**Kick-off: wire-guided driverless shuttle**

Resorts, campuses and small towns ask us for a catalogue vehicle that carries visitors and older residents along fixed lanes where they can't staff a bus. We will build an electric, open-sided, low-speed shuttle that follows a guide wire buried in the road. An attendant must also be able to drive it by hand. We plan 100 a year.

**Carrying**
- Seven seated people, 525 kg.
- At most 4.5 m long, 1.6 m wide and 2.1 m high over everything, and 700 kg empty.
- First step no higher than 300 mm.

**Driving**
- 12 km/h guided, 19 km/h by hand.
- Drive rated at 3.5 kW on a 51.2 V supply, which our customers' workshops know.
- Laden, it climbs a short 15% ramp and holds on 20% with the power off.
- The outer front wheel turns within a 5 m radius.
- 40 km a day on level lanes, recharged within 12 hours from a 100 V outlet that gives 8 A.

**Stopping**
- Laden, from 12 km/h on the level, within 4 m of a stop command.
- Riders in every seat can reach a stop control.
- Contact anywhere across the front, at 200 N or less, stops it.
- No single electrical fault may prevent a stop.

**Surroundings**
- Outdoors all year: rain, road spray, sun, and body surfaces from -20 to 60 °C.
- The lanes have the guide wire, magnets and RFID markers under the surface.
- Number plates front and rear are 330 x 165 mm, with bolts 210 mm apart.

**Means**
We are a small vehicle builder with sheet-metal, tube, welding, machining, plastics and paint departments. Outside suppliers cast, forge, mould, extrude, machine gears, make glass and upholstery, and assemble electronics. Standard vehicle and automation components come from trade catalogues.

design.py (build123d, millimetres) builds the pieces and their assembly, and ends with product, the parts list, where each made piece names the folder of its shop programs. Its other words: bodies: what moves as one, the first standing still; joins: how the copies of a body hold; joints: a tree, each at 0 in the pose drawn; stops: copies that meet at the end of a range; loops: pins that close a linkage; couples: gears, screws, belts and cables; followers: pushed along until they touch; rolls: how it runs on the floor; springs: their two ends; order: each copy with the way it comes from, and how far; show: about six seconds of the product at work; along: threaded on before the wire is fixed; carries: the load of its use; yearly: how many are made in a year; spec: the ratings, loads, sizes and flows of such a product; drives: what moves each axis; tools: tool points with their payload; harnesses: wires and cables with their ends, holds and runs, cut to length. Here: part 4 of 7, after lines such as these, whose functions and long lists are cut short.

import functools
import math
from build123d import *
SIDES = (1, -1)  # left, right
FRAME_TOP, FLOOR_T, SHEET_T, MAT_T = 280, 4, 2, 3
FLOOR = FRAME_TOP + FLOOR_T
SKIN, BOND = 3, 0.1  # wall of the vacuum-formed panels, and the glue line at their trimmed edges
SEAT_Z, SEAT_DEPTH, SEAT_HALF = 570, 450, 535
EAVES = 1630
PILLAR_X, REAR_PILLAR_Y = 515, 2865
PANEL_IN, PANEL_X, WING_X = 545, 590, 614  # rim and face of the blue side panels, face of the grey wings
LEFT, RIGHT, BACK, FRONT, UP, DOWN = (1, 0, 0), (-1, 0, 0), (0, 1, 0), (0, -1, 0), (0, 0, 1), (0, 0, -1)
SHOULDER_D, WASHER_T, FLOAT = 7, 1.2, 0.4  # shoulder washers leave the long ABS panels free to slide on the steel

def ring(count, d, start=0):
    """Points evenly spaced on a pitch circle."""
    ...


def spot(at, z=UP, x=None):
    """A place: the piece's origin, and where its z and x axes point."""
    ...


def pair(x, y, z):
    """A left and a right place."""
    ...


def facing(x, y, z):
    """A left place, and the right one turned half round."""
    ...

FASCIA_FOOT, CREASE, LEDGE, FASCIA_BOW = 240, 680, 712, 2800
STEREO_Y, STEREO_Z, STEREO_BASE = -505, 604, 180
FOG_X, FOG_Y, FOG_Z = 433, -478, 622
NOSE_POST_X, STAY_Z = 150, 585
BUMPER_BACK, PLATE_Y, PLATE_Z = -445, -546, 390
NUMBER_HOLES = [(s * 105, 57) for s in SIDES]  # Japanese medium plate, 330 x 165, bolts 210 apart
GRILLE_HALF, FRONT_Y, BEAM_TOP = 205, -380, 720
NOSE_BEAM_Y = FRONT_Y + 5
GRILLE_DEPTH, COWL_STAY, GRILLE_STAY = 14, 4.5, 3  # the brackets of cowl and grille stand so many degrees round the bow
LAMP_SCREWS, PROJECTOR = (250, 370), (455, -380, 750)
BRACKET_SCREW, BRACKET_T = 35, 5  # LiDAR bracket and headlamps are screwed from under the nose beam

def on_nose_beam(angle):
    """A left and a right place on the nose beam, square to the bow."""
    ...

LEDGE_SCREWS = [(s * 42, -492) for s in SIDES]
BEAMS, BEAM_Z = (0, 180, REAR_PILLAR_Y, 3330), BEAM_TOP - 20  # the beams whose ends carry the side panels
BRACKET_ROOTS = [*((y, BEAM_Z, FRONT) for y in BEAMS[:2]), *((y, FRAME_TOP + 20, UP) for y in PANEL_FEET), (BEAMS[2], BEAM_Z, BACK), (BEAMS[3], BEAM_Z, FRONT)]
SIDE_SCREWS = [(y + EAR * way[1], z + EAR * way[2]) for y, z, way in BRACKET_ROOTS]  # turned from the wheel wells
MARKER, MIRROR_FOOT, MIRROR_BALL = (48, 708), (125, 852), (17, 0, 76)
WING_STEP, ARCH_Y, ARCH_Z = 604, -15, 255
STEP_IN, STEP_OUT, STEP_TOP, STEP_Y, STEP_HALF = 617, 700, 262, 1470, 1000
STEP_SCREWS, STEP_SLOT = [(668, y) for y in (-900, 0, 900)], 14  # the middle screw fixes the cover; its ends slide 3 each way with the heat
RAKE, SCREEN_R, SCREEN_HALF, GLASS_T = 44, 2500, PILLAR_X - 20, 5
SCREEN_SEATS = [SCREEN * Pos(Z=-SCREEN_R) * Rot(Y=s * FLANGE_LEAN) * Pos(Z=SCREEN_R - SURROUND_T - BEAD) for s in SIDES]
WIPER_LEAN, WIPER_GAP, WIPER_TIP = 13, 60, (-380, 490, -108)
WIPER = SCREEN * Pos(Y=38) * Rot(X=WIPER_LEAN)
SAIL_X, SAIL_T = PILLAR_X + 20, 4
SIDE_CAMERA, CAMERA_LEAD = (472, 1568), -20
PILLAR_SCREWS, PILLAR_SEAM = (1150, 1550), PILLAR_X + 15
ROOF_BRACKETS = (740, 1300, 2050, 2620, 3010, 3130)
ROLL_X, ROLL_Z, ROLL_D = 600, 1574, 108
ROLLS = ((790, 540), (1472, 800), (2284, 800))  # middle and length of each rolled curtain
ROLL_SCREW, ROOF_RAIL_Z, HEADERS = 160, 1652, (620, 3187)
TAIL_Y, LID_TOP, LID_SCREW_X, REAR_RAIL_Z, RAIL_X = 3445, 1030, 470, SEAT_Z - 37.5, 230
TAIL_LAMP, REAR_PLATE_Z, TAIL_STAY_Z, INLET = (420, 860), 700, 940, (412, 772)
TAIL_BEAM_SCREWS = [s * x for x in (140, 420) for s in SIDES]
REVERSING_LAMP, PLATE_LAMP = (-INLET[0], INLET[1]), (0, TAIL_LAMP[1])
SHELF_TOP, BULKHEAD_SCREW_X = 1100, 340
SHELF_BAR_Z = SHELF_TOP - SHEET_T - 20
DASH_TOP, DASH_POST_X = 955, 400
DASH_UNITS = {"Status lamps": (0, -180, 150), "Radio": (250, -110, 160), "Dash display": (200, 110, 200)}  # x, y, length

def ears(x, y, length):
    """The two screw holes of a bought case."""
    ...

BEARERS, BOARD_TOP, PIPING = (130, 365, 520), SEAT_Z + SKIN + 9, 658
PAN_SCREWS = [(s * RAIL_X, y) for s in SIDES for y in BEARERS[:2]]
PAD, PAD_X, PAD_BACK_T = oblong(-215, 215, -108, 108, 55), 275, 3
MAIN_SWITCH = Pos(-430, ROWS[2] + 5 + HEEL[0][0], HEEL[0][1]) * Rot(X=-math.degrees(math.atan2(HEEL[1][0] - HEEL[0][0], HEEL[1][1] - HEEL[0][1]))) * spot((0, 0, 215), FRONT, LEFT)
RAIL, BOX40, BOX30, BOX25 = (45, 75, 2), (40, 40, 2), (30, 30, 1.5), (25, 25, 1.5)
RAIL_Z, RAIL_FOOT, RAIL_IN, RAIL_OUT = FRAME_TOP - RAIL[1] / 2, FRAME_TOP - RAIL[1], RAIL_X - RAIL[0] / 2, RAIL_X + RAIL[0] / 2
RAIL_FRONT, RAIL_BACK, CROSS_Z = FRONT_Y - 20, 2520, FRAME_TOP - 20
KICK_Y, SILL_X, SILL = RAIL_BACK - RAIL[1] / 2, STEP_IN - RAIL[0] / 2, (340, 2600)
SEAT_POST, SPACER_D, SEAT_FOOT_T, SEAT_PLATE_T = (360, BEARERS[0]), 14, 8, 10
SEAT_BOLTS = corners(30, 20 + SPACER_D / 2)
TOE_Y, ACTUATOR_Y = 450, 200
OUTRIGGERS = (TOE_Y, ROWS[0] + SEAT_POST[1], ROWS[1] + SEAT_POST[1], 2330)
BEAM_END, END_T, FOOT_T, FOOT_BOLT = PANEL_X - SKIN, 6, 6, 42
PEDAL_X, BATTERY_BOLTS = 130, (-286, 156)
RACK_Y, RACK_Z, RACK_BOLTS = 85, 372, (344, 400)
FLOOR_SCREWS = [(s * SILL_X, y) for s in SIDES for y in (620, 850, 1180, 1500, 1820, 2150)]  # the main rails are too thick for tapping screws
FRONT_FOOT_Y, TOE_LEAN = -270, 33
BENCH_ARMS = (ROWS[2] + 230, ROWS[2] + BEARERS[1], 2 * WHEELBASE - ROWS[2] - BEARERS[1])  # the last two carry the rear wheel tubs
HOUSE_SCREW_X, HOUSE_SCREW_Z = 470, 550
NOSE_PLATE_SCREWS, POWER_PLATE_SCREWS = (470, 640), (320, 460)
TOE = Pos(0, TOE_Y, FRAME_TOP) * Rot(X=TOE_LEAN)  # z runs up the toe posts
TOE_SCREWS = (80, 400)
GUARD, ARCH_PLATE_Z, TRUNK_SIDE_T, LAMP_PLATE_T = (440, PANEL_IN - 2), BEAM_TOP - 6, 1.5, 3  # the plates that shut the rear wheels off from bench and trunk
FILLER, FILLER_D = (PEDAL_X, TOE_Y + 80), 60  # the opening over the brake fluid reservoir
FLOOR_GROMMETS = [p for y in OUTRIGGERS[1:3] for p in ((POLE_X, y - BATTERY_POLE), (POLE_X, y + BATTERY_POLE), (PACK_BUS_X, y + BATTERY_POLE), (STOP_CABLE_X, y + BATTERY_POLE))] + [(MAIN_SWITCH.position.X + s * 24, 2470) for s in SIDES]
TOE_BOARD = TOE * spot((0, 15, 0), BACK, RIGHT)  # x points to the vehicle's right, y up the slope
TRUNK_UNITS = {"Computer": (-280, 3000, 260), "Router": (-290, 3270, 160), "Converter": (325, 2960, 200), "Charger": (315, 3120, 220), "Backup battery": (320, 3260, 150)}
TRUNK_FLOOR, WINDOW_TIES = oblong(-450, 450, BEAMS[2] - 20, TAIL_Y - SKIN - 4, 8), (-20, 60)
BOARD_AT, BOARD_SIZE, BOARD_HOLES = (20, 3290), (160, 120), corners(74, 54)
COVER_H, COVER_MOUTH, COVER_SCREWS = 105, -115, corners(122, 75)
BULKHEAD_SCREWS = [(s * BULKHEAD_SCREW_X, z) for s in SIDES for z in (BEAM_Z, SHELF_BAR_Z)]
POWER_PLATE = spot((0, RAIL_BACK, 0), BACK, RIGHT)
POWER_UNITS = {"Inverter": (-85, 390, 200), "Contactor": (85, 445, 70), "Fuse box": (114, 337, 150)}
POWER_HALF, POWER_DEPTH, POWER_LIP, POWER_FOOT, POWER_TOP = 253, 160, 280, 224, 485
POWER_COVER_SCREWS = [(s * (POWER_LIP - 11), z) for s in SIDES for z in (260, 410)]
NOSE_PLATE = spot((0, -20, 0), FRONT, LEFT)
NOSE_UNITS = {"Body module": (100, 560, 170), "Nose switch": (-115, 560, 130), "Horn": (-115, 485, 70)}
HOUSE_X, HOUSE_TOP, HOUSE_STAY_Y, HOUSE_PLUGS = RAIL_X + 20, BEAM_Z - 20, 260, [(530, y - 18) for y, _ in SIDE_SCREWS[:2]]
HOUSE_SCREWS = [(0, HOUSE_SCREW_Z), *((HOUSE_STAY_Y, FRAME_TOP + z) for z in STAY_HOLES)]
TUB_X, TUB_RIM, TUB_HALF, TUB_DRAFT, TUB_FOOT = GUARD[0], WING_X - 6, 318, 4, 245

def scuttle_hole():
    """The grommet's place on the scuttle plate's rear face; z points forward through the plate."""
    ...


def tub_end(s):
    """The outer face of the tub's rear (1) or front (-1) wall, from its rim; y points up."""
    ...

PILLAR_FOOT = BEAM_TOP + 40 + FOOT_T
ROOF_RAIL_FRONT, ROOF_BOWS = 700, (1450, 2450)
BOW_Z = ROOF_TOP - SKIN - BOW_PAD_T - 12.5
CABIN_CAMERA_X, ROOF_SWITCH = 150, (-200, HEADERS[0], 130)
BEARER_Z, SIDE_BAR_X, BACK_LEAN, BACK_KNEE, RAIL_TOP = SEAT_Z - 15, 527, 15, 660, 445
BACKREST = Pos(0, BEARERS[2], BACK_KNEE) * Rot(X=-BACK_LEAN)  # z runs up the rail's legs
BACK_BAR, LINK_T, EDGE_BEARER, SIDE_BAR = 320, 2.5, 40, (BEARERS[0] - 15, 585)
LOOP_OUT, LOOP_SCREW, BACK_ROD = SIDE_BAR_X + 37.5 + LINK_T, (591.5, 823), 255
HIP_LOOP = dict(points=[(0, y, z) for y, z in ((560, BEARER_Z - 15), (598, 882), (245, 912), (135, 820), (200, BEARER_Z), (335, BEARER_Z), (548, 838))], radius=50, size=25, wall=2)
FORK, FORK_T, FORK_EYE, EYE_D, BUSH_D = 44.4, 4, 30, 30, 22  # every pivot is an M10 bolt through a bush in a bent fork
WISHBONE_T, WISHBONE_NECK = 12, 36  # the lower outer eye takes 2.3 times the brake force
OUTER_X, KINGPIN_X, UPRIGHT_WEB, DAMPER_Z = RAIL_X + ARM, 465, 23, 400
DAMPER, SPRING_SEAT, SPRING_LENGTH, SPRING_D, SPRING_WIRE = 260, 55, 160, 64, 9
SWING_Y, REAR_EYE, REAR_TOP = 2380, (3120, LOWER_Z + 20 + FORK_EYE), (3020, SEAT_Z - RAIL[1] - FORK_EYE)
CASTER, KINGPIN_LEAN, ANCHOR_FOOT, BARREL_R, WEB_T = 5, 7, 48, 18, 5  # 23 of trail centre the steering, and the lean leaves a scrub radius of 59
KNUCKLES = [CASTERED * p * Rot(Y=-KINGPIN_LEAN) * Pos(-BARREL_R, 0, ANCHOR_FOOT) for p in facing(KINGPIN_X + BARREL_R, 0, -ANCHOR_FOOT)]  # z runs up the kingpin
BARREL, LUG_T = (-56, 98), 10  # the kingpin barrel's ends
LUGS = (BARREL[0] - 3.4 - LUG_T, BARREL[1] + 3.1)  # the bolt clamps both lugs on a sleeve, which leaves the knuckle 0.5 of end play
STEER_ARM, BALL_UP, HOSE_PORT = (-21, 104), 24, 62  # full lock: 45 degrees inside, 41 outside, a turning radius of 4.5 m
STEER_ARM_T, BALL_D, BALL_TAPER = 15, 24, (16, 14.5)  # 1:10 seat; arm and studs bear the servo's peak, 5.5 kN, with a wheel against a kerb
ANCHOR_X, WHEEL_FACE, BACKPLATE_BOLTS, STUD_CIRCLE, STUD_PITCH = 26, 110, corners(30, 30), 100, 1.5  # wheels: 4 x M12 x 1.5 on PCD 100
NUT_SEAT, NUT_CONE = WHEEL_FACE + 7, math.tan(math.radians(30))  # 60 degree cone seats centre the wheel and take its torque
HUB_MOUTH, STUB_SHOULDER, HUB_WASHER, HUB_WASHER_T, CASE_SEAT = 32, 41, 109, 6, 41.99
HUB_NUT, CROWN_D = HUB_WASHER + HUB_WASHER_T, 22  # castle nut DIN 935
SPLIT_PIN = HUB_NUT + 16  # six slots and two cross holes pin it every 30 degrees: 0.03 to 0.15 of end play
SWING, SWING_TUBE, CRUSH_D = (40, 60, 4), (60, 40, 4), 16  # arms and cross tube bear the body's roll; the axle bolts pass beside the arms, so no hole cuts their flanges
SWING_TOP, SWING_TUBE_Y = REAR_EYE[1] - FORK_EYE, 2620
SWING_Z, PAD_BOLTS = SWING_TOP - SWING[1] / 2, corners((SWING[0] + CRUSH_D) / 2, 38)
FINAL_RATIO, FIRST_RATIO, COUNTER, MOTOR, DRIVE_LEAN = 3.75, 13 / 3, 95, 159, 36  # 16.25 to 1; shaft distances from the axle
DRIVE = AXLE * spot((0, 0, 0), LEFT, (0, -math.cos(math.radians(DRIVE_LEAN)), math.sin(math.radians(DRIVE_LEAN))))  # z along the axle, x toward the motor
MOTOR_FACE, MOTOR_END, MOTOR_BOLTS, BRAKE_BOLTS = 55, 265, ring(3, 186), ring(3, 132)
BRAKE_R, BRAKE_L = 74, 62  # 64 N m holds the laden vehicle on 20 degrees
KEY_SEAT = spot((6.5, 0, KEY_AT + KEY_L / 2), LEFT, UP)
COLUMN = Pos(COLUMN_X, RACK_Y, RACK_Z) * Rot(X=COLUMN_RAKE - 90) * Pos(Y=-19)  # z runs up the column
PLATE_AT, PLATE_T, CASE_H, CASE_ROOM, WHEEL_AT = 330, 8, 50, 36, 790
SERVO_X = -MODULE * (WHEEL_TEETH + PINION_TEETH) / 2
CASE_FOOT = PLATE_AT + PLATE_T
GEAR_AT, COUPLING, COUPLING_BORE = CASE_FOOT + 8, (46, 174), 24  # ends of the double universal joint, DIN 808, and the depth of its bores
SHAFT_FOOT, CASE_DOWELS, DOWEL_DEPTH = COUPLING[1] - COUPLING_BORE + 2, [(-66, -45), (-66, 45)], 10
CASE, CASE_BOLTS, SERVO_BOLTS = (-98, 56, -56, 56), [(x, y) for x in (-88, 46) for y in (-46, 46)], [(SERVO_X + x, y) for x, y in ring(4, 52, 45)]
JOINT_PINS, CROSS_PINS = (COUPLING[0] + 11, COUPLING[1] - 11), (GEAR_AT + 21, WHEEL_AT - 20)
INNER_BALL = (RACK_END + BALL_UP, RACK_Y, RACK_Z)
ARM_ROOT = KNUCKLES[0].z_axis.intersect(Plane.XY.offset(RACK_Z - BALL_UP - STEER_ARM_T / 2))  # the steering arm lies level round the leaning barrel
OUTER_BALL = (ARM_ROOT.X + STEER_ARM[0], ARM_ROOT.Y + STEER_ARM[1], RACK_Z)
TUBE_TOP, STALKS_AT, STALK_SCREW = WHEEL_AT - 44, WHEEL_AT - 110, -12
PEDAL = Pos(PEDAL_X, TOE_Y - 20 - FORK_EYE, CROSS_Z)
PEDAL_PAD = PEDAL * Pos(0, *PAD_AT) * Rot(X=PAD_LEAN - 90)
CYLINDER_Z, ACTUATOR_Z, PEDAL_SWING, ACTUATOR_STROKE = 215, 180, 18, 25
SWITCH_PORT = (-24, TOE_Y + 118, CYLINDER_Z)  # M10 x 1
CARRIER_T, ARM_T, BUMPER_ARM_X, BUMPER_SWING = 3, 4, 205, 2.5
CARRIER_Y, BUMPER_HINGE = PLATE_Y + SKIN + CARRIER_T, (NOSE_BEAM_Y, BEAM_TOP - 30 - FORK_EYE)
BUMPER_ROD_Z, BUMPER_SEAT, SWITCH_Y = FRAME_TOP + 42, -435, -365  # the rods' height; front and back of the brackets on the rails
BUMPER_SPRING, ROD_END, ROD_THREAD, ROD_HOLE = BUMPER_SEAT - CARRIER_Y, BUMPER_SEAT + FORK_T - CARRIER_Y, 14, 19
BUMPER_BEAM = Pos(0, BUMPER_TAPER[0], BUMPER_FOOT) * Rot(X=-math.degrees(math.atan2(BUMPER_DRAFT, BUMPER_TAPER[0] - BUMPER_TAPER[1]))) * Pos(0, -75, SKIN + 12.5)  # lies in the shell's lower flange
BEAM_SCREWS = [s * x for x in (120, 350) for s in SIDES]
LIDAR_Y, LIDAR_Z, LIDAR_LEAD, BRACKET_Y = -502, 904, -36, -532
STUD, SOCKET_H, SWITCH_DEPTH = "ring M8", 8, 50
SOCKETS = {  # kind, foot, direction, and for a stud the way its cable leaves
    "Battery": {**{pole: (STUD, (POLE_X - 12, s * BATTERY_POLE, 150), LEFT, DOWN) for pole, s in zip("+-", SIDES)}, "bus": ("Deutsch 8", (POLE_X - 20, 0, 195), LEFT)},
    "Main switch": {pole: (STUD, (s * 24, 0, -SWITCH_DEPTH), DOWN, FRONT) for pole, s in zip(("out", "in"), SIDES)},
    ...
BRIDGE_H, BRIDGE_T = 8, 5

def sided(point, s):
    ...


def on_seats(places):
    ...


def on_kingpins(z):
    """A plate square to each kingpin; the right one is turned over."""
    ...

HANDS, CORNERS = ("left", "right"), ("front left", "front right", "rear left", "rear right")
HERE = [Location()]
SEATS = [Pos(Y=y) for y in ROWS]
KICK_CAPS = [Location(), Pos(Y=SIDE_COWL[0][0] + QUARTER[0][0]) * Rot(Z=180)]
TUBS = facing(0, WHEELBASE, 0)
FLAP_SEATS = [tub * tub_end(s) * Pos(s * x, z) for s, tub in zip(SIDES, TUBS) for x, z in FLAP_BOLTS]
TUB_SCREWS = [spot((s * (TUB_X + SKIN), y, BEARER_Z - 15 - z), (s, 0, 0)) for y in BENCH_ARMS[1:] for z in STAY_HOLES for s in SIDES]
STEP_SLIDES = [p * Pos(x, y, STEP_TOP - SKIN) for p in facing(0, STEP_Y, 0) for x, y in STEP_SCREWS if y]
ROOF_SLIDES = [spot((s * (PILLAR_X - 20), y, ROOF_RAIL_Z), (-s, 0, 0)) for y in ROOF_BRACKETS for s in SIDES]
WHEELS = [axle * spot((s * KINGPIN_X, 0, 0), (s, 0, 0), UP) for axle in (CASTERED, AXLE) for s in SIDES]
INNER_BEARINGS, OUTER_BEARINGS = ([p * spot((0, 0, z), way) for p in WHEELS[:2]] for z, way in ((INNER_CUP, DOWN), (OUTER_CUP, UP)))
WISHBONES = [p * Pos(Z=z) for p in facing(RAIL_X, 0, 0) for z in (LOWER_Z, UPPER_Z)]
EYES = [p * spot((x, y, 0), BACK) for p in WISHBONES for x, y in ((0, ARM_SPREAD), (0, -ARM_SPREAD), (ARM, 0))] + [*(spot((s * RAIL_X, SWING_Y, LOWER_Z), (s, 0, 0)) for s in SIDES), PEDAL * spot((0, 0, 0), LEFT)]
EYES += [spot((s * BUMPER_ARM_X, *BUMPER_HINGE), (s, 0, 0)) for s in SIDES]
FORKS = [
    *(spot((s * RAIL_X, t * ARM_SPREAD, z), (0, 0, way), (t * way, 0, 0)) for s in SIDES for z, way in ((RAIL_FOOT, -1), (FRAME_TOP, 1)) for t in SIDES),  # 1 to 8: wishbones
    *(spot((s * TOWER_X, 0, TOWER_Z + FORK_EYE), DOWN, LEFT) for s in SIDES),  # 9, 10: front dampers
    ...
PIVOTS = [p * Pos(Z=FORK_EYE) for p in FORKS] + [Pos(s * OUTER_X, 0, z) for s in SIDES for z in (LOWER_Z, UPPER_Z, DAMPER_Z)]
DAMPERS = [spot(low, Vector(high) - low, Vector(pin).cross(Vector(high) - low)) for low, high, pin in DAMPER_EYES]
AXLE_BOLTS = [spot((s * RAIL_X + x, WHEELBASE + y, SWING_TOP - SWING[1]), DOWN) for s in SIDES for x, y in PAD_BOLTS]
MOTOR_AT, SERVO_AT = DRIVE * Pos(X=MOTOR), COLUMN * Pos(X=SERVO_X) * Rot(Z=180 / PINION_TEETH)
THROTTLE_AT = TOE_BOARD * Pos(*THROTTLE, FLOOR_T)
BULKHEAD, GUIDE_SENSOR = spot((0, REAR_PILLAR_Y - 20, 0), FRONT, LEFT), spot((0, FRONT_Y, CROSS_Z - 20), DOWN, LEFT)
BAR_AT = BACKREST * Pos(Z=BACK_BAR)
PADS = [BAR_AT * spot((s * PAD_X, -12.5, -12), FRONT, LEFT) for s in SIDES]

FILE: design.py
SEAT_FEET = on_seats(pair(*SEAT_POST, FLOOR))
FEET = [*(p * Rot(Z=90) for p in pair(PILLAR_X, FRONT_FOOT_Y, PILLAR_FOOT - FOOT_T)), *pair(PILLAR_X, REAR_PILLAR_Y, BEAM_TOP)]
SEAT_OUTRIGGERS = ["Outrigger-5", "Seat outrigger-1", "Outrigger-6", "Seat outrigger-2"]
SPACERS = [  # each spacer tube, and what it is welded to
    *((spot((s * RAIL_X, -20, z), FRONT), f"Tower post-{k + 1}") for k, s in enumerate(SIDES) for z in RACK_BOLTS),
    *((Pos(PEDAL_X + s * FOOT_BOLT, y, FRAME_TOP), f"Pedal member-{k + 1}") for k, y in enumerate((ACTUATOR_Y, TOE_Y)) for s in SIDES),
    *((Pos(x, y, FRAME_TOP), on) for k, y in enumerate(OUTRIGGERS[1:3]) for x, on in zip(BATTERY_BOLTS, (f"Seat outrigger-{k + 1}", f"Cross member-{k + 1}"))),
    *((p * Pos(x, y, -FLOOR_T), on) for p, on in zip(SEAT_FEET, SEAT_OUTRIGGERS) for x, y in SEAT_BOLTS),
    *((p * Pos(X=s * FOOT_BOLT), on) for p, on in zip(FEET, ("Nose rail-1", "Nose rail-2", "Rear beam-1", "Rear beam-1")) for s in SIDES),
]
PANEL_SCREWS = [  # 1, 2: dash; 3 to 6: tail; 7, 8: lid
    *pair(DASH_POST_X, 0, DASH_TOP), *(spot((s * x, y, z), BACK) for x, y, z in ((RAIL_X, TAIL_Y + BOX40[2], REAR_RAIL_Z), (LID_SCREW_X, TAIL_Y, TAIL_STAY_Z)) for s in SIDES), *pair(LID_SCREW_X, BEAMS[3], LID_TOP),
]
BUMPER_RODS = [spot((s * RAIL_X, CARRIER_Y, BUMPER_ROD_Z), BACK) for s in SIDES]
NUMBER_PLATES = [spot((0, PLATE_Y, PLATE_Z), FRONT, LEFT), spot((0, TAIL_Y, REAR_PLATE_Z), BACK, RIGHT)]
FOG_LAMPS = [spot((s * FOG_X, FOG_Y, FOG_Z), FRONT) for s in SIDES]
TAIL_LAMPS = [spot((s * TAIL_LAMP[0], TAIL_Y, TAIL_LAMP[1]), BACK, LEFT) for s in SIDES]
SMALL_LAMPS = [spot((x, TAIL_Y, z), BACK, LEFT) for x, z in (REVERSING_LAMP, PLATE_LAMP)]
FRONT_CAMERA = Pos(0, BRACKET_Y + 40, BEAM_TOP + BRACKET_T)
CAMERAS = [  # left, right, cabin, rear
    *(spot((s * (SAIL_X + SAIL_T), *SIDE_CAMERA), (s, 0, 0), (0, 0, -s)) for s in SIDES),
    spot((CABIN_CAMERA_X, HEADERS[0], ROOF_RAIL_Z - 12.5), DOWN, LEFT),
    spot((0, HEADERS[1], ROOF_RAIL_Z - 12.5), DOWN, LEFT),
]
INLET_AT = spot((INLET[0], TAIL_Y, INLET[1]), BACK)
DASH_SCREWS = [Pos(*p, DASH_TOP) for unit in DASH_UNITS.values() for p in ears(*unit)]
NUT_PLATES = [  # each tapped plate, and the panel that it is bonded to
    *((spot((s * PANEL_X, *p), (s, 0, 0), UP), f"{hand} {'side cowl' if k < 3 else 'quarter'}-1") for s, hand in zip(SIDES, ("Left", "Right")) for k, p in enumerate(SIDE_SCREWS)),
    *((p * spot((0, 0, -SKIN), DOWN), "Dash-1") for p in DASH_SCREWS),
    *((p * spot((0, 0, -SAIL_T), DOWN), f"Sail panel-{k + 1}") for k, p in enumerate(CAMERAS[:2])),
    *((NUMBER_PLATES[1] * spot((x, z, -SKIN), DOWN), "Tail panel-1") for x, z in NUMBER_HOLES),
]
UNITS = {  # the cases that two tapping screws hold: place and length
    name: (carrier_at * Pos(x, y), length) for carrier_at, units in (
        (POWER_PLATE * Pos(Z=3), POWER_UNITS), (NOSE_PLATE * Pos(Z=3), NOSE_UNITS), (Pos(Z=BEAM_TOP + SHEET_T), TRUNK_UNITS),
        (spot((0, 0, CROSS_Z - 20), DOWN, RIGHT), {"Magnet sensor": (0, OUTRIGGERS[1], 200), "Tag reader": (0, OUTRIGGERS[2], 200)}),
        (Pos(Z=ROOF_RAIL_Z + 12.5), {"Roof switch": ROOF_SWITCH}), (THROTTLE_AT, {"Throttle": (0, 0, 60)}),
    ) for name, (x, y, length) in units.items()
}
STUDS = [  # each live stud, its unit, and whether its cable comes in a conduit
    (place * spot(at, way, *leaves), copy, name in ("in+", "in-") or copy.startswith(("Battery", "Main switch"))) for copy, place in (
        ("Motor stator-1", MOTOR_AT), *((f"{name}-1", UNITS[name][0]) for name in POWER_UNITS), *((f"Battery-{k}", Pos(0, OUTRIGGERS[k], FLOOR)) for k in (1, 2)), ("Main switch-1", MAIN_SWITCH),
    ) for name, (kind, at, way, *leaves) in SOCKETS[copy.rpartition("-")[0]].items() if kind == STUD
]
BOOTS, CONDUIT_BOOTS = ([(place, on) for place, on, conduit in STUDS if conduit == wanted] for wanted in (False, True))

LOOM_Z, ROOF_TIES, TRUNK_TIE = 222, (2700, 2300, 1900, 1500, 1150, 820), (110, 3090, BEAM_TOP + SHEET_T)
RAIL_TIES = {  # side, height, bundle diameter and places along the main rails' inner faces
    "rail": (-1, LOOM_Z, 20, [*range(2210, 500, -270), 345, 75]), "hose": (1, 214, 7, range(2290, 700, -258)), "minus": (1, 229, 17, range(1020, 2200, 275)), "link": (1, 260, 17, (1110, 1330, 1550)), "plus": (1, 260, 17, (1970, 2170)),
}
MOUNTS = {  # where a cable tie holds a bundle to a welded bridge: copy, foot, outward, along, bundle diameter
    **{f"{name} {k + 1}": (f"Main rail-{SIDES.index(s) + 1}", (s * RAIL_IN, y, z), (-s, 0, 0), BACK, d) for name, (s, z, d, ys) in RAIL_TIES.items() for k, y in enumerate(ys)},
    **{f"roof {k + 1}": ("Roof rail-2", (-PILLAR_X, y, ROOF_RAIL_Z + 20), UP, BACK, 9) for k, y in enumerate(ROOF_TIES)},
    "knee": ("Knee plate-2", (FORK_T - RAIL_IN, KICK_Y, LOOM_Z), LEFT, BACK, 20), "minus end": ("End member-2", (90, OUTRIGGERS[3], CROSS_Z - 20), DOWN, BACK, 17),
    "plus across": ("End member-2", (50, OUTRIGGERS[3] - 20, CROSS_Z), FRONT, LEFT, 17), "plus end": ("End member-2", (-110, OUTRIGGERS[3], CROSS_Z - 20), DOWN, BACK, 17),
    "to switch": ("Rail cap-2", (-RAIL_X - 8, RAIL_BACK + FORK_T, 266), BACK, LEFT, 17), "from switch": ("Rail cap-2", (-RAIL_X - 8, RAIL_BACK + FORK_T, 244), BACK, LEFT, 17),
    **{f"pack {k}": (f"Cross member-{k}", (0, OUTRIGGERS[k] + 20, CROSS_Z), BACK, LEFT, 11) for k in (1, 2)}, "key lead": ("Front beam-1", (0, 0, BEAM_TOP), UP, BACK, 5),
    "kick": ("Rear rail-2", (-RAIL_IN, 2760, 515), LEFT, BACK, 18), "feeds": ("Rear rail-2", (-RAIL_IN, 2700, 552), LEFT, BACK, 14),
    "window": ("Rear beam-1", (WINDOW_TIES[0], REAR_PILLAR_Y + 20, BEAM_Z), BACK, UP, 18), "feed window": ("Rear beam-1", (WINDOW_TIES[1], REAR_PILLAR_Y + 20, BEAM_Z), BACK, UP, 14),
    "brake lead": ("Rear beam-1", (150, REAR_PILLAR_Y, BEAM_Z - 20), DOWN, LEFT, 5), "pressure": ("Pedal member-2", (-80, TOE_Y, CROSS_Z - 20), DOWN, BACK, 5),
    "pillar foot": ("Rear pillar-2", (-PILLAR_X, REAR_PILLAR_Y + 20, 980), BACK, UP, 10), "pillar head": ("Rear pillar-2", (-PILLAR_X, REAR_PILLAR_Y + 20, 1500), BACK, UP, 10),
    "nose beam": ("Nose beam-1", (-60, NOSE_BEAM_Y, BEAM_TOP - 30), DOWN, BACK, 8), "scuttle": ("Front beam-1", (100, 0, BEAM_TOP), UP, BACK, 8), "pedals": ("Pedal member-1", (10, ACTUATOR_Y, FRAME_TOP), UP, BACK, 5),
    "stalks": ("Front beam-1", (160, 8, BEAM_TOP), UP, BACK, 7), "header": ("Front header-1", (300, HEADERS[0] + 12.5, ROOF_RAIL_Z), BACK, LEFT, 5),
    "left hose": ("Pedal member-1", (20, ACTUATOR_Y, CROSS_Z - 20), DOWN, BACK, 7), "right hose": ("Pedal member-1", (-40, ACTUATOR_Y, CROSS_Z - 20), DOWN, BACK, 7),
    **{f"{hand} {name}": mount for k, (s, hand) in enumerate(zip(SIDES, HANDS)) for name, mount in (
        ("post", (f"Nose post-{k + 1}", (s * NOSE_POST_X, FRONT_Y + 50, 650), BACK, LEFT, 7)), ("beam", ("Front beam-1", (s * 420, 20, BEAM_Z), BACK, LEFT, 4)),
        ("arch", (f"Main rail-{k + 1}", (s * RAIL_X, -160, FRAME_TOP), UP, LEFT, 7)))},
    "swing": ("Swing tube-1", (0, SWING_TUBE_Y + SWING_TUBE[0] / 2, SWING_Z), BACK, LEFT, 7),
}

PLACES = {
    # frame
    "Main rail": pair(RAIL_X, 0, RAIL_Z),
    "Sill": pair(SILL_X, 0, RAIL_Z),
    "Step bar": facing(STEP_IN + 30, STEP_Y, STEP_TOP - SKIN - 20),
    "Cross member": [Pos(0, y, CROSS_Z) for y in OUTRIGGERS[1:3]],
    "Pedal member": [Pos(0, y, CROSS_Z) for y in (ACTUATOR_Y, TOE_Y)],
    "End member": [Pos(0, y, CROSS_Z) for y in (FRONT_Y, OUTRIGGERS[3])],
    "Outrigger": [p for y in OUTRIGGERS[::3] for p in facing(0, y, CROSS_Z)] + [Pos(0, y, CROSS_Z) for y in OUTRIGGERS[1:3]],

    "Seat outrigger": [facing(0, y, CROSS_Z)[1] for y in OUTRIGGERS[1:3]],
    "Seat plate": [p * Pos(Z=-FLOOR_T - 40 - SEAT_PLATE_T) for p in SEAT_FEET],
    "Tower post": pair(RAIL_X, 0, 0),
    "Front beam": [Pos(0, y, BEAM_Z) for y in BEAMS[:2]],
    "Rear beam": [Pos(0, y, BEAM_Z) for y in BEAMS[2:]],
    "Spacer tube": [place for place, _ in SPACERS],
    "Beam spacer": [p for x in (BRACKET_SCREW, *LAMP_SCREWS) for p in pair(x, NOSE_BEAM_Y, BEAM_TOP)],
    "Panel bracket": [spot((s * (BEAM_END - END_T), y, z), (s, 0, 0), way) for y, z, way in BRACKET_ROOTS for s in SIDES],
    "Top bearer": [p * Rot(Z=a) for a in (0, 180) for p in pair(DASH_POST_X, 0, DASH_TOP - SKIN - 15)] + pair(LID_SCREW_X, BEAMS[3], LID_TOP - SKIN - 15),
    "Tail stay": pair(LID_SCREW_X, 0, TAIL_STAY_Z),
    "Fascia stay": facing(0, FOG_Y + SKIN + LAMP_PLATE_T + 15, STAY_Z),
    "Lamp plate": [spot((FOG_X, FOG_Y + SKIN + LAMP_PLATE_T, FOG_Z), FRONT, LEFT), spot((-FOG_X, FOG_Y + SKIN, FOG_Z), BACK, RIGHT)],
    "Arch plate": facing(0, (BEAMS[2] + BEAMS[3]) / 2, ARCH_PLATE_Z),
    "Corner plate": [Pos(Z=ARCH_PLATE_Z), Pos(Z=ARCH_PLATE_Z + SHEET_T) * Rot(Y=180)],
    "Trunk side": [spot((x, 0, 0), LEFT, BACK) for x in (GUARD[1] - TRUNK_SIDE_T, -GUARD[1])],
    "Wheel guard": [spot((s * sum(GUARD) / 2, BEAMS[2] - 14, BEAM_Z - 20), FRONT, LEFT) for s in SIDES],
    "Housing stay": [spot((s * x, y, z), (-s, 0, 0), way) for x, y, z, way in ((HOUSE_X, HOUSE_STAY_Y, FRAME_TOP, UP), *((TUB_X, y, BEARER_Z - 15, DOWN) for y in BENCH_ARMS[1:])) for s in SIDES],
    "Earth stud": [Pos(510, 2980, ARCH_PLATE_Z + SHEET_T)],
    "End plate": [spot((s * RAIL_X, SWING_Y + EYE_D / 2, SWING_Z), BACK, UP) for s in SIDES],
    "Small end plate": [*pair(DASH_POST_X, 0, DASH_TOP - SKIN - END_T), *pair(LID_SCREW_X, BEAMS[3], LID_TOP - SKIN - END_T), *(spot((s * NOSE_POST_X, STEREO_Y + SKIN, STAY_Z), BACK, UP) for s in SIDES), *(spot((s * LID_SCREW_X, TAIL_Y - SKIN, TAIL_STAY_Z), FRONT, UP) for s in SIDES)],
    "Rail end plate": [spot((s * RAIL_X, TAIL_Y - SKIN, REAR_RAIL_Z), FRONT, LEFT) for s in SIDES],
    "Nose rail": pair(PILLAR_X, 0, BEAM_TOP + 20),
    "Toe post": [Pos(X=s * DASH_POST_X) * TOE for s in SIDES],
    "Dash post": pair(DASH_POST_X, 0, 0),
    "Lid post": pair(LID_SCREW_X, BEAMS[3], 0),
    "Nose post": pair(NOSE_POST_X, FRONT_Y + 35, 0),
    "Nose stay": pair(NOSE_POST_X, 0, STAY_Z),
    "Nose beam": [Pos(0, NOSE_BEAM_Y, BEAM_TOP - 15)],
    "Kick post": pair(RAIL_X, KICK_Y, 0),
    "Knee plate": [spot((s * RAIL_X + x, 0, 0), LEFT, BACK) for x in (RAIL[0] / 2, -RAIL[0] / 2 - FORK_T) for s in SIDES],
    "Rail cap": [spot((s * x, y, RAIL_Z), way, LEFT) for x, y, way in ((RAIL_X, RAIL_BACK, BACK), (SILL_X, SILL[0], FRONT), (SILL_X, SILL[1], BACK)) for s in SIDES],
    "Splash plate": [Pos(0, RAIL_BACK + FORK_T, RAIL_FOOT + 3) * Rot(X=4) * Pos(Z=-SHEET_T)],
    "Rear rail": pair(RAIL_X, 0, REAR_RAIL_Z),
    "Bench arm": [p for y in BENCH_ARMS for p in facing(0, y, BEARER_Z)],
    "Left hip rail": HERE,
    "Right hip rail": HERE,
    "Beam post": [p for y in BEAMS[2:] for p in pair(RAIL_X, y, 0)],
    "Fork": FORKS,
    "Bumper bracket": pair(RAIL_X, (BUMPER_SEAT + SWITCH_Y) / 2, FRAME_TOP),
    "Column plate": [COLUMN * Pos(Z=PLATE_AT)],
    # suspension and wheels
    "Wishbone": [p * Pos(Z=-WISHBONE_T / 2) for p in WISHBONES],
    "Eye": EYES,
    "Pivot bush": EYES,
    "Pivot bolt": [p * spot((0, FORK / 2 + FORK_T, 0), BACK) for p in PIVOTS],
    "Pivot nut": [p * spot((0, -FORK / 2 - FORK_T, 0), FRONT) for p in PIVOTS],
    "Upright": facing(OUTER_X, 0, 0),
    "Lower kingpin lug": on_kingpins(LUGS[0]),
    "Upper kingpin lug": on_kingpins(LUGS[1]),
    "Kingpin barrel": KNUCKLES,
    "Bronze bush": [p * spot((0, 0, z), way) for p in KNUCKLES for z, way in zip(BARREL, (DOWN, UP))],
    "Kingpin sleeve": KNUCKLES,
    "Kingpin": [p * Pos(Z=LUGS[1] + LUG_T) for p in KNUCKLES],
    "Kingpin nut": [p * spot((0, 0, LUGS[0]), DOWN) for p in KNUCKLES],
    "Anchor plate": [p * Pos(Z=ANCHOR_X - 8) * Rot(Z=-90) for p in WHEELS[:2]],
    "Knuckle web": [p * spot((-ANCHOR_FOOT, y, ANCHOR_X - 8), FRONT, DOWN) for p in WHEELS[:2] for y in (BARREL_R + WEB_T, -BARREL_R)],
    "Left steering arm": [Pos(ARM_ROOT) * Pos(Z=-STEER_ARM_T / 2)],
    "Right steering arm": [Pos(sided(tuple(ARM_ROOT), -1)) * Pos(Z=-STEER_ARM_T / 2)],
    "Stub axle": WHEELS[:2],
    "Hub": WHEELS[:2],
    "Inner hub cup": INNER_BEARINGS,
    "Inner hub cone": INNER_BEARINGS,
    "Outer hub cup": OUTER_BEARINGS,
    "Outer hub cone": OUTER_BEARINGS,
    "Hub seal": [p * Pos(Z=HUB_MOUTH) for p in WHEELS[:2]],
    "Grease cap": WHEELS[:2],
    "Keyed washer": [p * Pos(Z=HUB_WASHER) for p in WHEELS[:2]],
    "Castle nut": [p * Pos(Z=HUB_NUT) for p in WHEELS[:2]],
    "Split pin": [p * Pos(Z=SPLIT_PIN) for p in WHEELS[:2]],
    "Hub washer": [p * Pos(Z=HUB_WASHER) for p in WHEELS[2:]],
    "Hub nut": [p * Pos(Z=HUB_NUT) for p in WHEELS[2:]],
    "Wheel stud": [p * Pos(x, y) for p in WHEELS[:2] for x, y in ring(4, STUD_CIRCLE, 45)],
    "Backplate": WHEELS,
    "Backplate bolt": [p * Pos(x, y, ANCHOR_X + 3) for p in WHEELS for x, y in BACKPLATE_BOLTS],
    "Brake drum": WHEELS,
    "Wheel": WHEELS,
    "Tyre": WHEELS,
    "Wheel nut": [p * Pos(x, y, NUT_SEAT) for p in WHEELS for x, y in ring(4, STUD_CIRCLE, 45)],
    "Damper body": DAMPERS,
    "Damper rod": DAMPERS,
    "Road spring": [p * Pos(Z=SPRING_SEAT) for p in DAMPERS],
    "Swing arm": pair(RAIL_X, 0, SWING_Z),
    "Crush tube": AXLE_BOLTS,
    "Swing tube": [Pos(0, SWING_TUBE_Y, SWING_Z)],
    # traction
    "Transaxle": [DRIVE],
    "Differential": [DRIVE],
    "Countershaft": [DRIVE * Pos(X=COUNTER)],
    "Input pinion": [MOTOR_AT],
    "Half shaft": WHEELS[2:],
    "Rear hub": WHEELS[2:],
    "Axle bolt": AXLE_BOLTS,
    "Motor stator": [MOTOR_AT],
    "Motor rotor": [MOTOR_AT],
    "Motor bolt": [MOTOR_AT * Pos(x, y, MOTOR_FACE + 8) for x, y in MOTOR_BOLTS],
    "Parking brake": [MOTOR_AT * Pos(Z=MOTOR_END)],
    "Brake disc": [MOTOR_AT * Pos(Z=MOTOR_END)],
    "Brake hub": [MOTOR_AT * Pos(Z=MOTOR_END)],
    "Brake key": [MOTOR_AT * Pos(Z=MOTOR_END) * KEY_SEAT],
    "Brake bolt": [MOTOR_AT * Pos(x, y, MOTOR_END + BRAKE_L) for x, y in BRAKE_BOLTS],
    # steering
    "Rack housing": HERE,
    "Rack": [Pos(0, RACK_Y, RACK_Z)],
    "Rack pinion": [COLUMN],
    "Rack bolt": [spot((s * RAIL_X, -20, z), FRONT) for s in SIDES for z in RACK_BOLTS],
    "Rack nut": [spot((s * RAIL_X, 28, z), BACK) for s in SIDES for z in RACK_BOLTS],
    "Rack stud": [spot(sided(INNER_BALL, s), (s, 0, 0)) for s in SIDES],
    "Ball stud": [Pos(sided(OUTER_BALL, s)) for s in SIDES],
    "Ball nut": [spot((s * OUTER_BALL[0], OUTER_BALL[1], RACK_Z - BALL_UP - STEER_ARM_T), DOWN) for s in SIDES],
    "Tie rod": [spot(sided(INNER_BALL, s), UP, Vector(sided(OUTER_BALL, s)) - sided(INNER_BALL, s)) for s in SIDES],
    "Rack boot": [Pos(INNER_BALL), Pos(sided(INNER_BALL, -1)) * Rot(Y=180)],
    "Universal joint": [COLUMN],
    "Joint pin": [COLUMN * spot((-20, 0, z), LEFT) for z in JOINT_PINS],
    "Column shaft": [COLUMN],
    "Cross pin": [COLUMN * spot((-16, 0, z), LEFT) for z in CROSS_PINS],
    "Pinion pin": [SERVO_AT * spot((-12, 0, GEAR_AT + 21), LEFT)],
    "Column gear": [COLUMN * Pos(Z=GEAR_AT)],
    "Servo pinion": [SERVO_AT * Pos(Z=GEAR_AT)],
    "Steering servo": [COLUMN * Pos(SERVO_X, 0, PLATE_AT)],
    "Servo output": [SERVO_AT * Pos(Z=PLATE_AT)],
    "Servo screw": [COLUMN * Pos(x, y, CASE_FOOT) for x, y in SERVO_BOLTS],
    "Gear case": [COLUMN * Pos(Z=CASE_FOOT)],
    "Case dowel": [COLUMN * Pos(x, y, PLATE_AT) for x, y in CASE_DOWELS],
    "Column bearing inner": [COLUMN * Pos(Z=CASE_FOOT + CASE_ROOM)],
    "Column bearing outer": [COLUMN * Pos(Z=CASE_FOOT + CASE_ROOM)],
    "Column flange": [COLUMN * Pos(Z=CASE_FOOT + CASE_H)],
    "Column tube": [COLUMN],
    "Case screw": [COLUMN * Pos(x, y, CASE_FOOT + CASE_H + PLATE_T) for x, y in CASE_BOLTS],
    "Column bush": [COLUMN * Pos(Z=TUBE_TOP)],
    "Column switch": [COLUMN * Pos(Z=STALKS_AT)],
    "Column switch screw": [COLUMN * spot((s * 22, 0, STALKS_AT + STALK_SCREW), (s, 0, 0)) for s in SIDES],
    "Steering wheel": [COLUMN * Pos(Z=WHEEL_AT)],
    # pedals and brakes
    "Pedal lever": [PEDAL * spot((-4, 0, 0), LEFT, BACK)],
    "Pedal plate": [PEDAL_PAD],
    "Pedal rubber": [PEDAL_PAD * Pos(Z=FORK_T)],
    "Master cylinder": [Pos(X=PEDAL_X)],
    "Brake piston": [spot((PEDAL_X, PEDAL.position.Y + 10, CYLINDER_Z), BACK)],
    "Pressure switch": [Pos(X=PEDAL_X) * spot(SWITCH_PORT, RIGHT)],
    "Brake actuator": [Pos(X=PEDAL_X)],
    "Actuator rod": [spot((PEDAL_X, PEDAL.position.Y - 10, ACTUATOR_Z), FRONT)],
    "Hanger bolt": [spot((PEDAL_X + s * FOOT_BOLT, y, CROSS_Z - 28), DOWN) for y in (ACTUATOR_Y, TOE_Y) for s in SIDES],
    "Hanger nut": [Pos(PEDAL_X + s * FOOT_BOLT, y, FRAME_TOP) for y in (ACTUATOR_Y, TOE_Y) for s in SIDES],
    "Throttle base": [THROTTLE_AT],
    "Throttle treadle": [THROTTLE_AT],
    # floor and plates
    "Floor": [Pos(Z=FRAME_TOP)],
    "Floor screw": [Pos(x, y, FLOOR) for x, y in FLOOR_SCREWS],
    "Grommet": [Pos(x, y, FRAME_TOP) for x, y in FLOOR_GROMMETS],
    "Filler plug": [Pos(*FILLER, FRAME_TOP)],
    "Front mat": [Pos(Z=FLOOR)],
    "Middle mat": [Pos(Z=FLOOR)],
    "Rear mat": [Pos(Z=FLOOR)],
    "Toe board": [TOE_BOARD],
    "Column seal": [TOE_BOARD * Pos(Z=-MAT_T)],
    "Toe screw": [TOE_BOARD * Pos(s * DASH_POST_X, z, FLOOR_T) for s in SIDES for z in TOE_SCREWS],
    "Trunk floor": [Pos(Z=BEAM_TOP)],
    "Floor seal": HERE,
    "Window seal": [Pos(Z=BEAM_TOP + SHEET_T)],
    "Trunk screw": [p for y in BEAMS[2:] for p in pair(400, y, BEAM_TOP + SHEET_T)],
    "Bulkhead": [BULKHEAD],
    "Bulkhead screw": [BULKHEAD * Pos(x, z, SHEET_T) for x, z in BULKHEAD_SCREWS],
    "Power plate": [POWER_PLATE],
    "Nose plate": [NOSE_PLATE],
    "Plate screw": [p * Pos(s * RAIL_X, z, 3) for p, heights in ((POWER_PLATE, POWER_PLATE_SCREWS), (NOSE_PLATE, NOSE_PLATE_SCREWS)) for s in SIDES for z in heights],
    "Power cover": [POWER_PLATE * Pos(Z=POWER_DEPTH)],
    "Power cover screw": [POWER_PLATE * Pos(*p, POWER_DEPTH + SHEET_T) for p in POWER_COVER_SCREWS],
    # wheel housings
    "Left wheel house": HERE,
    "Right wheel house": HERE,
    "House screw": [*(spot((s * (HOUSE_X + SHEET_T), *p), (s, 0, 0)) for p in HOUSE_SCREWS for s in SIDES), *(spot((s * HOUSE_SCREW_X, y, HOUSE_TOP - SHEET_T), DOWN) for y in BEAMS[:2] for s in SIDES)],
    "House plug": [spot((s * x, y, HOUSE_TOP), DOWN) for x, y in HOUSE_PLUGS for s in SIDES],
    "Scuttle plate": HERE,
    "Scuttle grommet": [scuttle_hole() * spot((0, 0, SHEET_T), DOWN)],
    "Scuttle screw": pair(HOUSE_SCREW_X, BEAMS[1], BEAM_TOP + SHEET_T),
    "Wheel tub": TUBS,
    "Tub washer": TUB_SCREWS,
    "Tub screw": [p * Pos(Z=WASHER_T) for p in TUB_SCREWS],
    "Mud flap": [TUBS[0] * tub_end(1), TUBS[1] * tub_end(-1) * Pos(Z=MAT_T) * Rot(Y=180)],
    "Flap washer": [p * side for side in (Pos(Z=MAT_T), spot((0, 0, -SKIN), DOWN)) for p in FLAP_SEATS],
    "Flap screw": [p * Pos(Z=MAT_T + 1.6) for p in FLAP_SEATS],
    "Flap nut": [p * spot((0, 0, -SKIN - 1.6), DOWN) for p in FLAP_SEATS],
    # electrics
    "Battery": [Pos(0, y, FLOOR) for y in OUTRIGGERS[1:3]],
    "Battery bolt": [Pos(x, y, FLOOR + FOOT_T) for y in OUTRIGGERS[1:3] for x in BATTERY_BOLTS],
    "Battery nut": [spot((x, y, CROSS_Z - 20), DOWN) for y in OUTRIGGERS[1:3] for x in BATTERY_BOLTS],
    "Inverter": [UNITS["Inverter"][0]],
    "Contactor": [UNITS["Contactor"][0]],
    "Fuse box": [UNITS["Fuse box"][0]],
    "Main switch": [MAIN_SWITCH],
    "Main switch nut": [MAIN_SWITCH],
    "Terminal boot": [place for place, _ in BOOTS],
    "Conduit boot": [place for place, _ in CONDUIT_BOOTS],
    "Computer": [UNITS["Computer"][0]],
    "Router": [UNITS["Router"][0]],
    "Converter": [UNITS["Converter"][0]],
    "Charger": [UNITS["Charger"][0]],
    "Backup battery": [UNITS["Backup battery"][0]],
    "Body module": [UNITS["Body module"][0]],
    "Horn": [UNITS["Horn"][0]],
    "Ethernet switch": [UNITS[name][0] for name in ("Nose switch", "Roof switch")],
    "Floor sensor": [UNITS[name][0] for name in ("Magnet sensor", "Tag reader")],
    "Status lamps": [Pos(*DASH_UNITS["Status lamps"][:2], DASH_TOP)],
    "Radio": [Pos(*DASH_UNITS["Radio"][:2], DASH_TOP)],
    "Dash display": [Pos(*DASH_UNITS["Dash display"][:2], DASH_TOP)],
    "Dash screw": [p * Pos(Z=3) for p in DASH_SCREWS],
    "Unit screw": [place * Pos(x, y, 3) for place, length in UNITS.values() for x, y in ears(0, 0, length)],
    "Guide sensor": [GUIDE_SENSOR],
    "Guide screw": [GUIDE_SENSOR * Pos(s * 85, 0, 12) for s in SIDES],
    "Control board": [Pos(*BOARD_AT, BEAM_TOP + 10)],
    "Standoff": [Pos(*BOARD_AT, BEAM_TOP) * Pos(x, y) for x, y in BOARD_HOLES],
    "Board screw": [Pos(*BOARD_AT, BEAM_TOP + 11.6) * Pos(x, y) for x, y in BOARD_HOLES],
    "Board cover": [Pos(*BOARD_AT, BEAM_TOP + SHEET_T)],
    "Cable entry": [Pos(*BOARD_AT, BEAM_TOP + SHEET_T)],
    "Cover screw": [Pos(*BOARD_AT, BEAM_TOP + SHEET_T + SKIN + BOND) * Pos(x, y) for x, y in COVER_SCREWS],
    "Tie mount": [spot(TRUNK_TIE, UP, BACK)],
    "Tie bridge": [spot(at, Vector(way).cross(Vector(out)), way) * Pos(Z=-BRIDGE_T / 2) for _, at, out, way, _ in MOUNTS.values()],
    # seats
    "Pedestal": SEATS[:2],
    "Heel panel": HERE,
    "Pedestal bead": SEATS[:2],
    "Heel bead": HERE,
    "Seat foot": SEAT_FEET,
    "Seat bolt": [p * Pos(x, y, SEAT_FOOT_T) for p in SEAT_FEET for x, y in SEAT_BOLTS],
    "Foot plate": FEET,
    "Foot bolt": [p * Pos(s * FOOT_BOLT, 0, FOOT_T) for p in FEET for s in SIDES],
    "Foot nut": [p * spot((s * FOOT_BOLT, 0, -40), DOWN) for p in FEET for s in SIDES],
    "Seat post": on_seats(pair(*SEAT_POST, 0)),
    "Seat arm": on_seats(pair(SEAT_POST[0], 0, SEAT_Z - 45)),
    "Seat bearer": on_seats([Pos(0, y, BEARER_Z) for y in BEARERS]),
    "Edge bearer": [p * Pos(0, EDGE_BEARER, BEARER_Z) for p in SEATS],
    "Side bar": on_seats(pair(SIDE_BAR_X, 0, BEARER_Z)),
    "Hip loop": on_seats(pair(SIDE_BAR_X + 25 + LINK_T, 0, 0)),
    "Hip gusset": on_seats([spot((x, 0, 0), LEFT, BACK) for x in (LOOP_OUT, -LOOP_OUT - SHEET_T)]),
    "Loop screw": on_seats([spot((s * LOOP_OUT, *LOOP_SCREW), (s, 0, 0)) for s in SIDES]),
    "Loop nut": on_seats([spot((s * (SIDE_BAR_X + 12.5), *LOOP_SCREW), (-s, 0, 0)) for s in SIDES]),
    "Grab rail": SEATS[:2],
    "Centre post": SEATS[:2],
    "Back bar": on_seats([BAR_AT]),
    "Back rod": on_seats([BACKREST * spot((0, 0, BACK_ROD), (s, 0, 0)) for s in SIDES]),
    "Rail link": on_seats([spot((x, 0, 0), LEFT, BACK) for x in (SIDE_BAR_X + 12.5, -SIDE_BAR_X - 12.5 - LINK_T)]),
    "Stop shelf": on_seats([BAR_AT * Pos(Z=7.5)]),
    "Square cap": on_seats([spot((s * SIDE_BAR_X, y, BEARER_Z), way, UP) for s in SIDES for y, way in zip(SIDE_BAR, (FRONT, BACK))]),
    "Round cap": on_seats([p * spot(tip, Vector(tip) - corner) for p in pair(SIDE_BAR_X + 25 + LINK_T, 0, 0) for tip, corner in (HIP_LOOP["points"][:2], HIP_LOOP["points"][:-3:-1])]),
    "Rail padding": on_seats([BACKREST * spot((0, 0, RAIL_TOP), LEFT, DOWN)]),
    "Pad board": on_seats(PADS),
    "Pad screw": on_seats([BAR_AT * spot((s * PAD_X + t * 130, BOX25[2] - 12.5, 0), BACK) for s in SIDES for t in SIDES]),
    "Back pad": on_seats([p * Pos(Z=PAD_BACK_T) for p in PADS]),
    "Rear backrest": [BULKHEAD * Pos(Z=SHEET_T)],
    "Seat pan": SEATS,
    "Seat board": [p * Pos(Z=SEAT_Z + SKIN) for p in SEATS],
    "Pan washer": [p * Pos(x, y, SEAT_Z + SKIN) for p in SEATS for x, y in PAN_SCREWS],
    "Pan screw": [p * Pos(x, y, SEAT_Z + SKIN + WASHER_T) for p in SEATS for x, y in PAN_SCREWS],
    "Cushion": SEATS,
    "Stop box": on_seats([BAR_AT * Pos(Z=12.5)]),
    "Stop button": on_seats([BAR_AT * Pos(0, -48, 12.5)]),
    "Stop screw": on_seats([BAR_AT * Pos(s * 22, 0, 15.5) for s in SIDES]),
    # roof frame
    "Front pillar": pair(PILLAR_X, 0, 0),
    "Screen flange": [p * Pos(Z=-3) for p in SCREEN_SEATS],
    "Grab tube": pair(SAIL_X - 8, 0, 0),
    "Roof rail": pair(PILLAR_X, 0, ROOF_RAIL_Z),
    "Rear pillar": facing(PILLAR_X, REAR_PILLAR_Y, 0),
    "Front header": [Pos(0, HEADERS[0], ROOF_RAIL_Z)],
    "Rear header": [Pos(0, HEADERS[1], ROOF_RAIL_Z)],
    "Roof bow": [Pos(Y=y) for y in ROOF_BOWS],
    "Bow pad": [Pos(0, y, BOW_Z + 12.5) for y in ROOF_BOWS],
    "Cover block": [p for z in (1180, 1480) for p in pair(PILLAR_X + 35, REAR_PILLAR_Y, z)],
    "Shelf bar": [Pos(0, REAR_PILLAR_Y, SHELF_BAR_Z)],
    # body
    "Fascia": HERE,
    "Lamp ledge": [Pos(Z=LEDGE)],
    "Ledge spacer": [Pos(x, y, LEDGE + SKIN) for x, y in LEDGE_SCREWS],
    "Ledge screw": [Pos(x, y, BEAM_TOP + BRACKET_T) for x, y in LEDGE_SCREWS],
    "Left slit trim": HERE,
    "Right slit trim": HERE,
    "Left corner strap": HERE,
    "Right corner strap": HERE,
    "Cowl": HERE,
    "Cowl bracket": on_nose_beam(COWL_STAY),
    "Grille": HERE,
    "Grille bracket": on_nose_beam(GRILLE_STAY),
    "Nose screw": [p * Pos(Z=SHEET_T) for angle in (COWL_STAY, GRILLE_STAY) for p in on_nose_beam(angle)],
    "Left side cowl": HERE,
    "Right side cowl": HERE,
    "Left wing": HERE,
    "Right wing": HERE,
    "Left quarter": HERE,
    "Right quarter": HERE,
    "Left rear wing": HERE,
    "Right rear wing": HERE,
    "Left kick cap": KICK_CAPS,
    "Right kick cap": KICK_CAPS,
    "Nut plate": [place for place, _ in NUT_PLATES],
    "Side screw": [spot((s * (BEAM_END - END_T), *p), (-s, 0, 0)) for p in SIDE_SCREWS for s in SIDES],
    "Panel washer": PANEL_SCREWS,
    "Panel screw": [p * Pos(Z=1.6) for p in PANEL_SCREWS],
    "Camera mask": [spot((0, STEREO_Y, 0), FRONT, LEFT)],
    "Fascia washer": [spot((s * NOSE_POST_X, STEREO_Y - 2, STAY_Z), FRONT) for s in SIDES],
    "Fascia screw": [spot((s * NOSE_POST_X, STEREO_Y - 3.6, STAY_Z), FRONT) for s in SIDES],
    "Step cover": facing(0, STEP_Y, 0),
    "Step washer": STEP_SLIDES,
    "Step screw": [*pair(STEP_SCREWS[1][0], STEP_Y, STEP_TOP), *(p * Pos(Z=SKIN + FLOAT + WASHER_T) for p in STEP_SLIDES)],
    "Step tread": facing(0, STEP_Y, STEP_TOP),
    "Dash": HERE,
    "Windscreen": HERE,
    "Screen surround": HERE,
    "Sail panel": [spot((x, 0, 0), LEFT, BACK) for x in (SAIL_X, -SAIL_X - SAIL_T)],
    "Quarter light": [spot((x, 0, 0), LEFT, BACK) for x in (SAIL_X + SAIL_T, -SAIL_X - SAIL_T - 4)],
    "Pillar cover": [spot((s * PILLAR_SEAM, REAR_PILLAR_Y, 0), (s, 0, 0), (0, s, 0)) for s in SIDES],
    "Pillar trim": [spot((s * PILLAR_SEAM, REAR_PILLAR_Y, 0), (-s, 0, 0), (0, -s, 0)) for s in SIDES],
    "Trim screw": [spot((s * (SCREEN_HALF - SKIN - 0.1), REAR_PILLAR_Y, z), (-s, 0, 0)) for s in SIDES for z in PILLAR_SCREWS],
    "Roof": HERE,
    "Roof tail": HERE,
    "Roof strap": HERE,
    "Roof bracket": [p for y in ROOF_BRACKETS for p in facing(0, y, 0)],
    "Roof washer": ROOF_SLIDES,
    "Roof screw": [p * Pos(Z=SHEET_T + FLOAT + WASHER_T) for p in ROOF_SLIDES],
    "Brow panel": [Pos(Z=EAVES - SKIN)],
    "Tail panel": HERE,
    "Tail beam": [Pos(0, TAIL_Y + 20, REAR_RAIL_Z)],
    "Rear bumper": HERE,
    "Rear bumper screw": [spot((x, TAIL_Y + 40 + SKIN, REAR_RAIL_Z), BACK) for x in TAIL_BEAM_SCREWS],
    "Trunk lid": HERE,
    "Lid seal": HERE,
    "Parcel shelf": HERE,
    "Shelf screw": pair(400, REAR_PILLAR_Y, SHELF_TOP),
    # bumper
    "Bumper shell": HERE,
    "Bumper carrier": [spot((0, CARRIER_Y, PLATE_Z), FRONT, LEFT)],
    "Bumper arm": [spot((s * BUMPER_ARM_X - ARM_T / 2, 0, 0), LEFT, BACK) for s in SIDES],
    "Bumper beam": [BUMPER_BEAM],

    "Shell screw": [BUMPER_BEAM * spot((x, 0, -12.5 - SKIN), DOWN) for x in BEAM_SCREWS],
    "Bumper rod": BUMPER_RODS,
    "Bumper spring": BUMPER_RODS,
    "Rod washer": [p * Pos(Z=ROD_END) for p in BUMPER_RODS],
    "Rod screw": [p * Pos(Z=ROD_END + 2) for p in BUMPER_RODS],
    "Bumper switch": pair(RAIL_X, SWITCH_Y, BUMPER_ROD_Z),
    "Switch plunger": pair(RAIL_X, SWITCH_Y, BUMPER_ROD_Z),
    "Switch nut": [spot((s * RAIL_X, y, BUMPER_ROD_Z), way) for y, way in ((SWITCH_Y, BACK), (SWITCH_Y - FORK_T, FRONT)) for s in SIDES],
    "Number plate": NUMBER_PLATES,
    "Number screw": [NUMBER_PLATES[0] * Pos(x, z, 1) for x, z in NUMBER_HOLES],
    "Weld nut": [spot((x, CARRIER_Y, PLATE_Z + z), BACK) for x, z in NUMBER_HOLES],
    "Rear number screw": [NUMBER_PLATES[1] * Pos(x, z, 1) for x, z in NUMBER_HOLES],
    # lamps, mirrors, wiper, curtains
    "Left headlamp": HERE,
    "Left lamp lens": HERE,
    "Left indicator": HERE,
    "Left light guide": HERE,
    "Left lamp bezel": HERE,
    "Right headlamp": HERE,
    "Right lamp lens": HERE,
    "Right indicator": HERE,
    "Right light guide": HERE,
    "Right lamp bezel": HERE,
    "Left projector": [spot(PROJECTOR, FRONT)],
    "Right projector": [spot(sided(PROJECTOR, -1), FRONT)],
    "Lamp screw": [spot((s * x, NOSE_BEAM_Y, BEAM_TOP - 30), DOWN) for x in LAMP_SCREWS for s in SIDES],
    "Fog lamp": FOG_LAMPS,
    "Tail lamp": TAIL_LAMPS,
    "Reversing lamp": SMALL_LAMPS[:1],
    "Plate lamp": SMALL_LAMPS[1:],
    "Lamp nut": [p * spot((0, 0, -grip), DOWN) for lamps, grip in ((FOG_LAMPS, SKIN + LAMP_PLATE_T), (TAIL_LAMPS + SMALL_LAMPS, SKIN)) for p in lamps],
    "Charge inlet": [INLET_AT],
    "Inlet nut": [INLET_AT * spot((0, 0, -SKIN), DOWN)],
    "Side marker": [spot((s * WING_STEP, *MARKER), (s, 0, 0), BACK) for s in SIDES],
    "Left mirror": [Pos(PANEL_X, *MIRROR_FOOT)],
    "Right mirror": [Pos(-PANEL_X, *MIRROR_FOOT)],
    "Mirror foot": facing(PANEL_X, *MIRROR_FOOT),
    "Mirror plate": [spot((s * (PANEL_X - SKIN), *MIRROR_FOOT), (-s, 0, 0), BACK) for s in SIDES],
    "Mirror glass": [spot((s * (PANEL_X + 64), MIRROR_FOOT[0] + 21, MIRROR_FOOT[1] + 150), BACK, LEFT) for s in SIDES],
    "Mirror screw": [spot((s * (PANEL_X + 4), MIRROR_FOOT[0] + t * 20, MIRROR_FOOT[1]), (s, 0, 0)) for s in SIDES for t in SIDES],
    "Wiper motor": [WIPER],
    "Wiper spindle": [WIPER],
    "Wiper nut": [WIPER * Pos(x, 0, 6) for x in (0, WIPER_GAP)],
    "Wiper arm": [WIPER],
    "Idler arm": [WIPER * Pos(X=WIPER_GAP)],
    "Wiper blade": [WIPER],
    "Spindle nut": [WIPER * Pos(x, 0, z) for x, z in ((0, 30), (WIPER_GAP, 30.2))],
    "Short curtain": facing(ROLL_X, ROLLS[0][0], ROLL_Z),
    "Long curtain": [p for y, _ in ROLLS[1:] for p in facing(ROLL_X, y, ROLL_Z)],
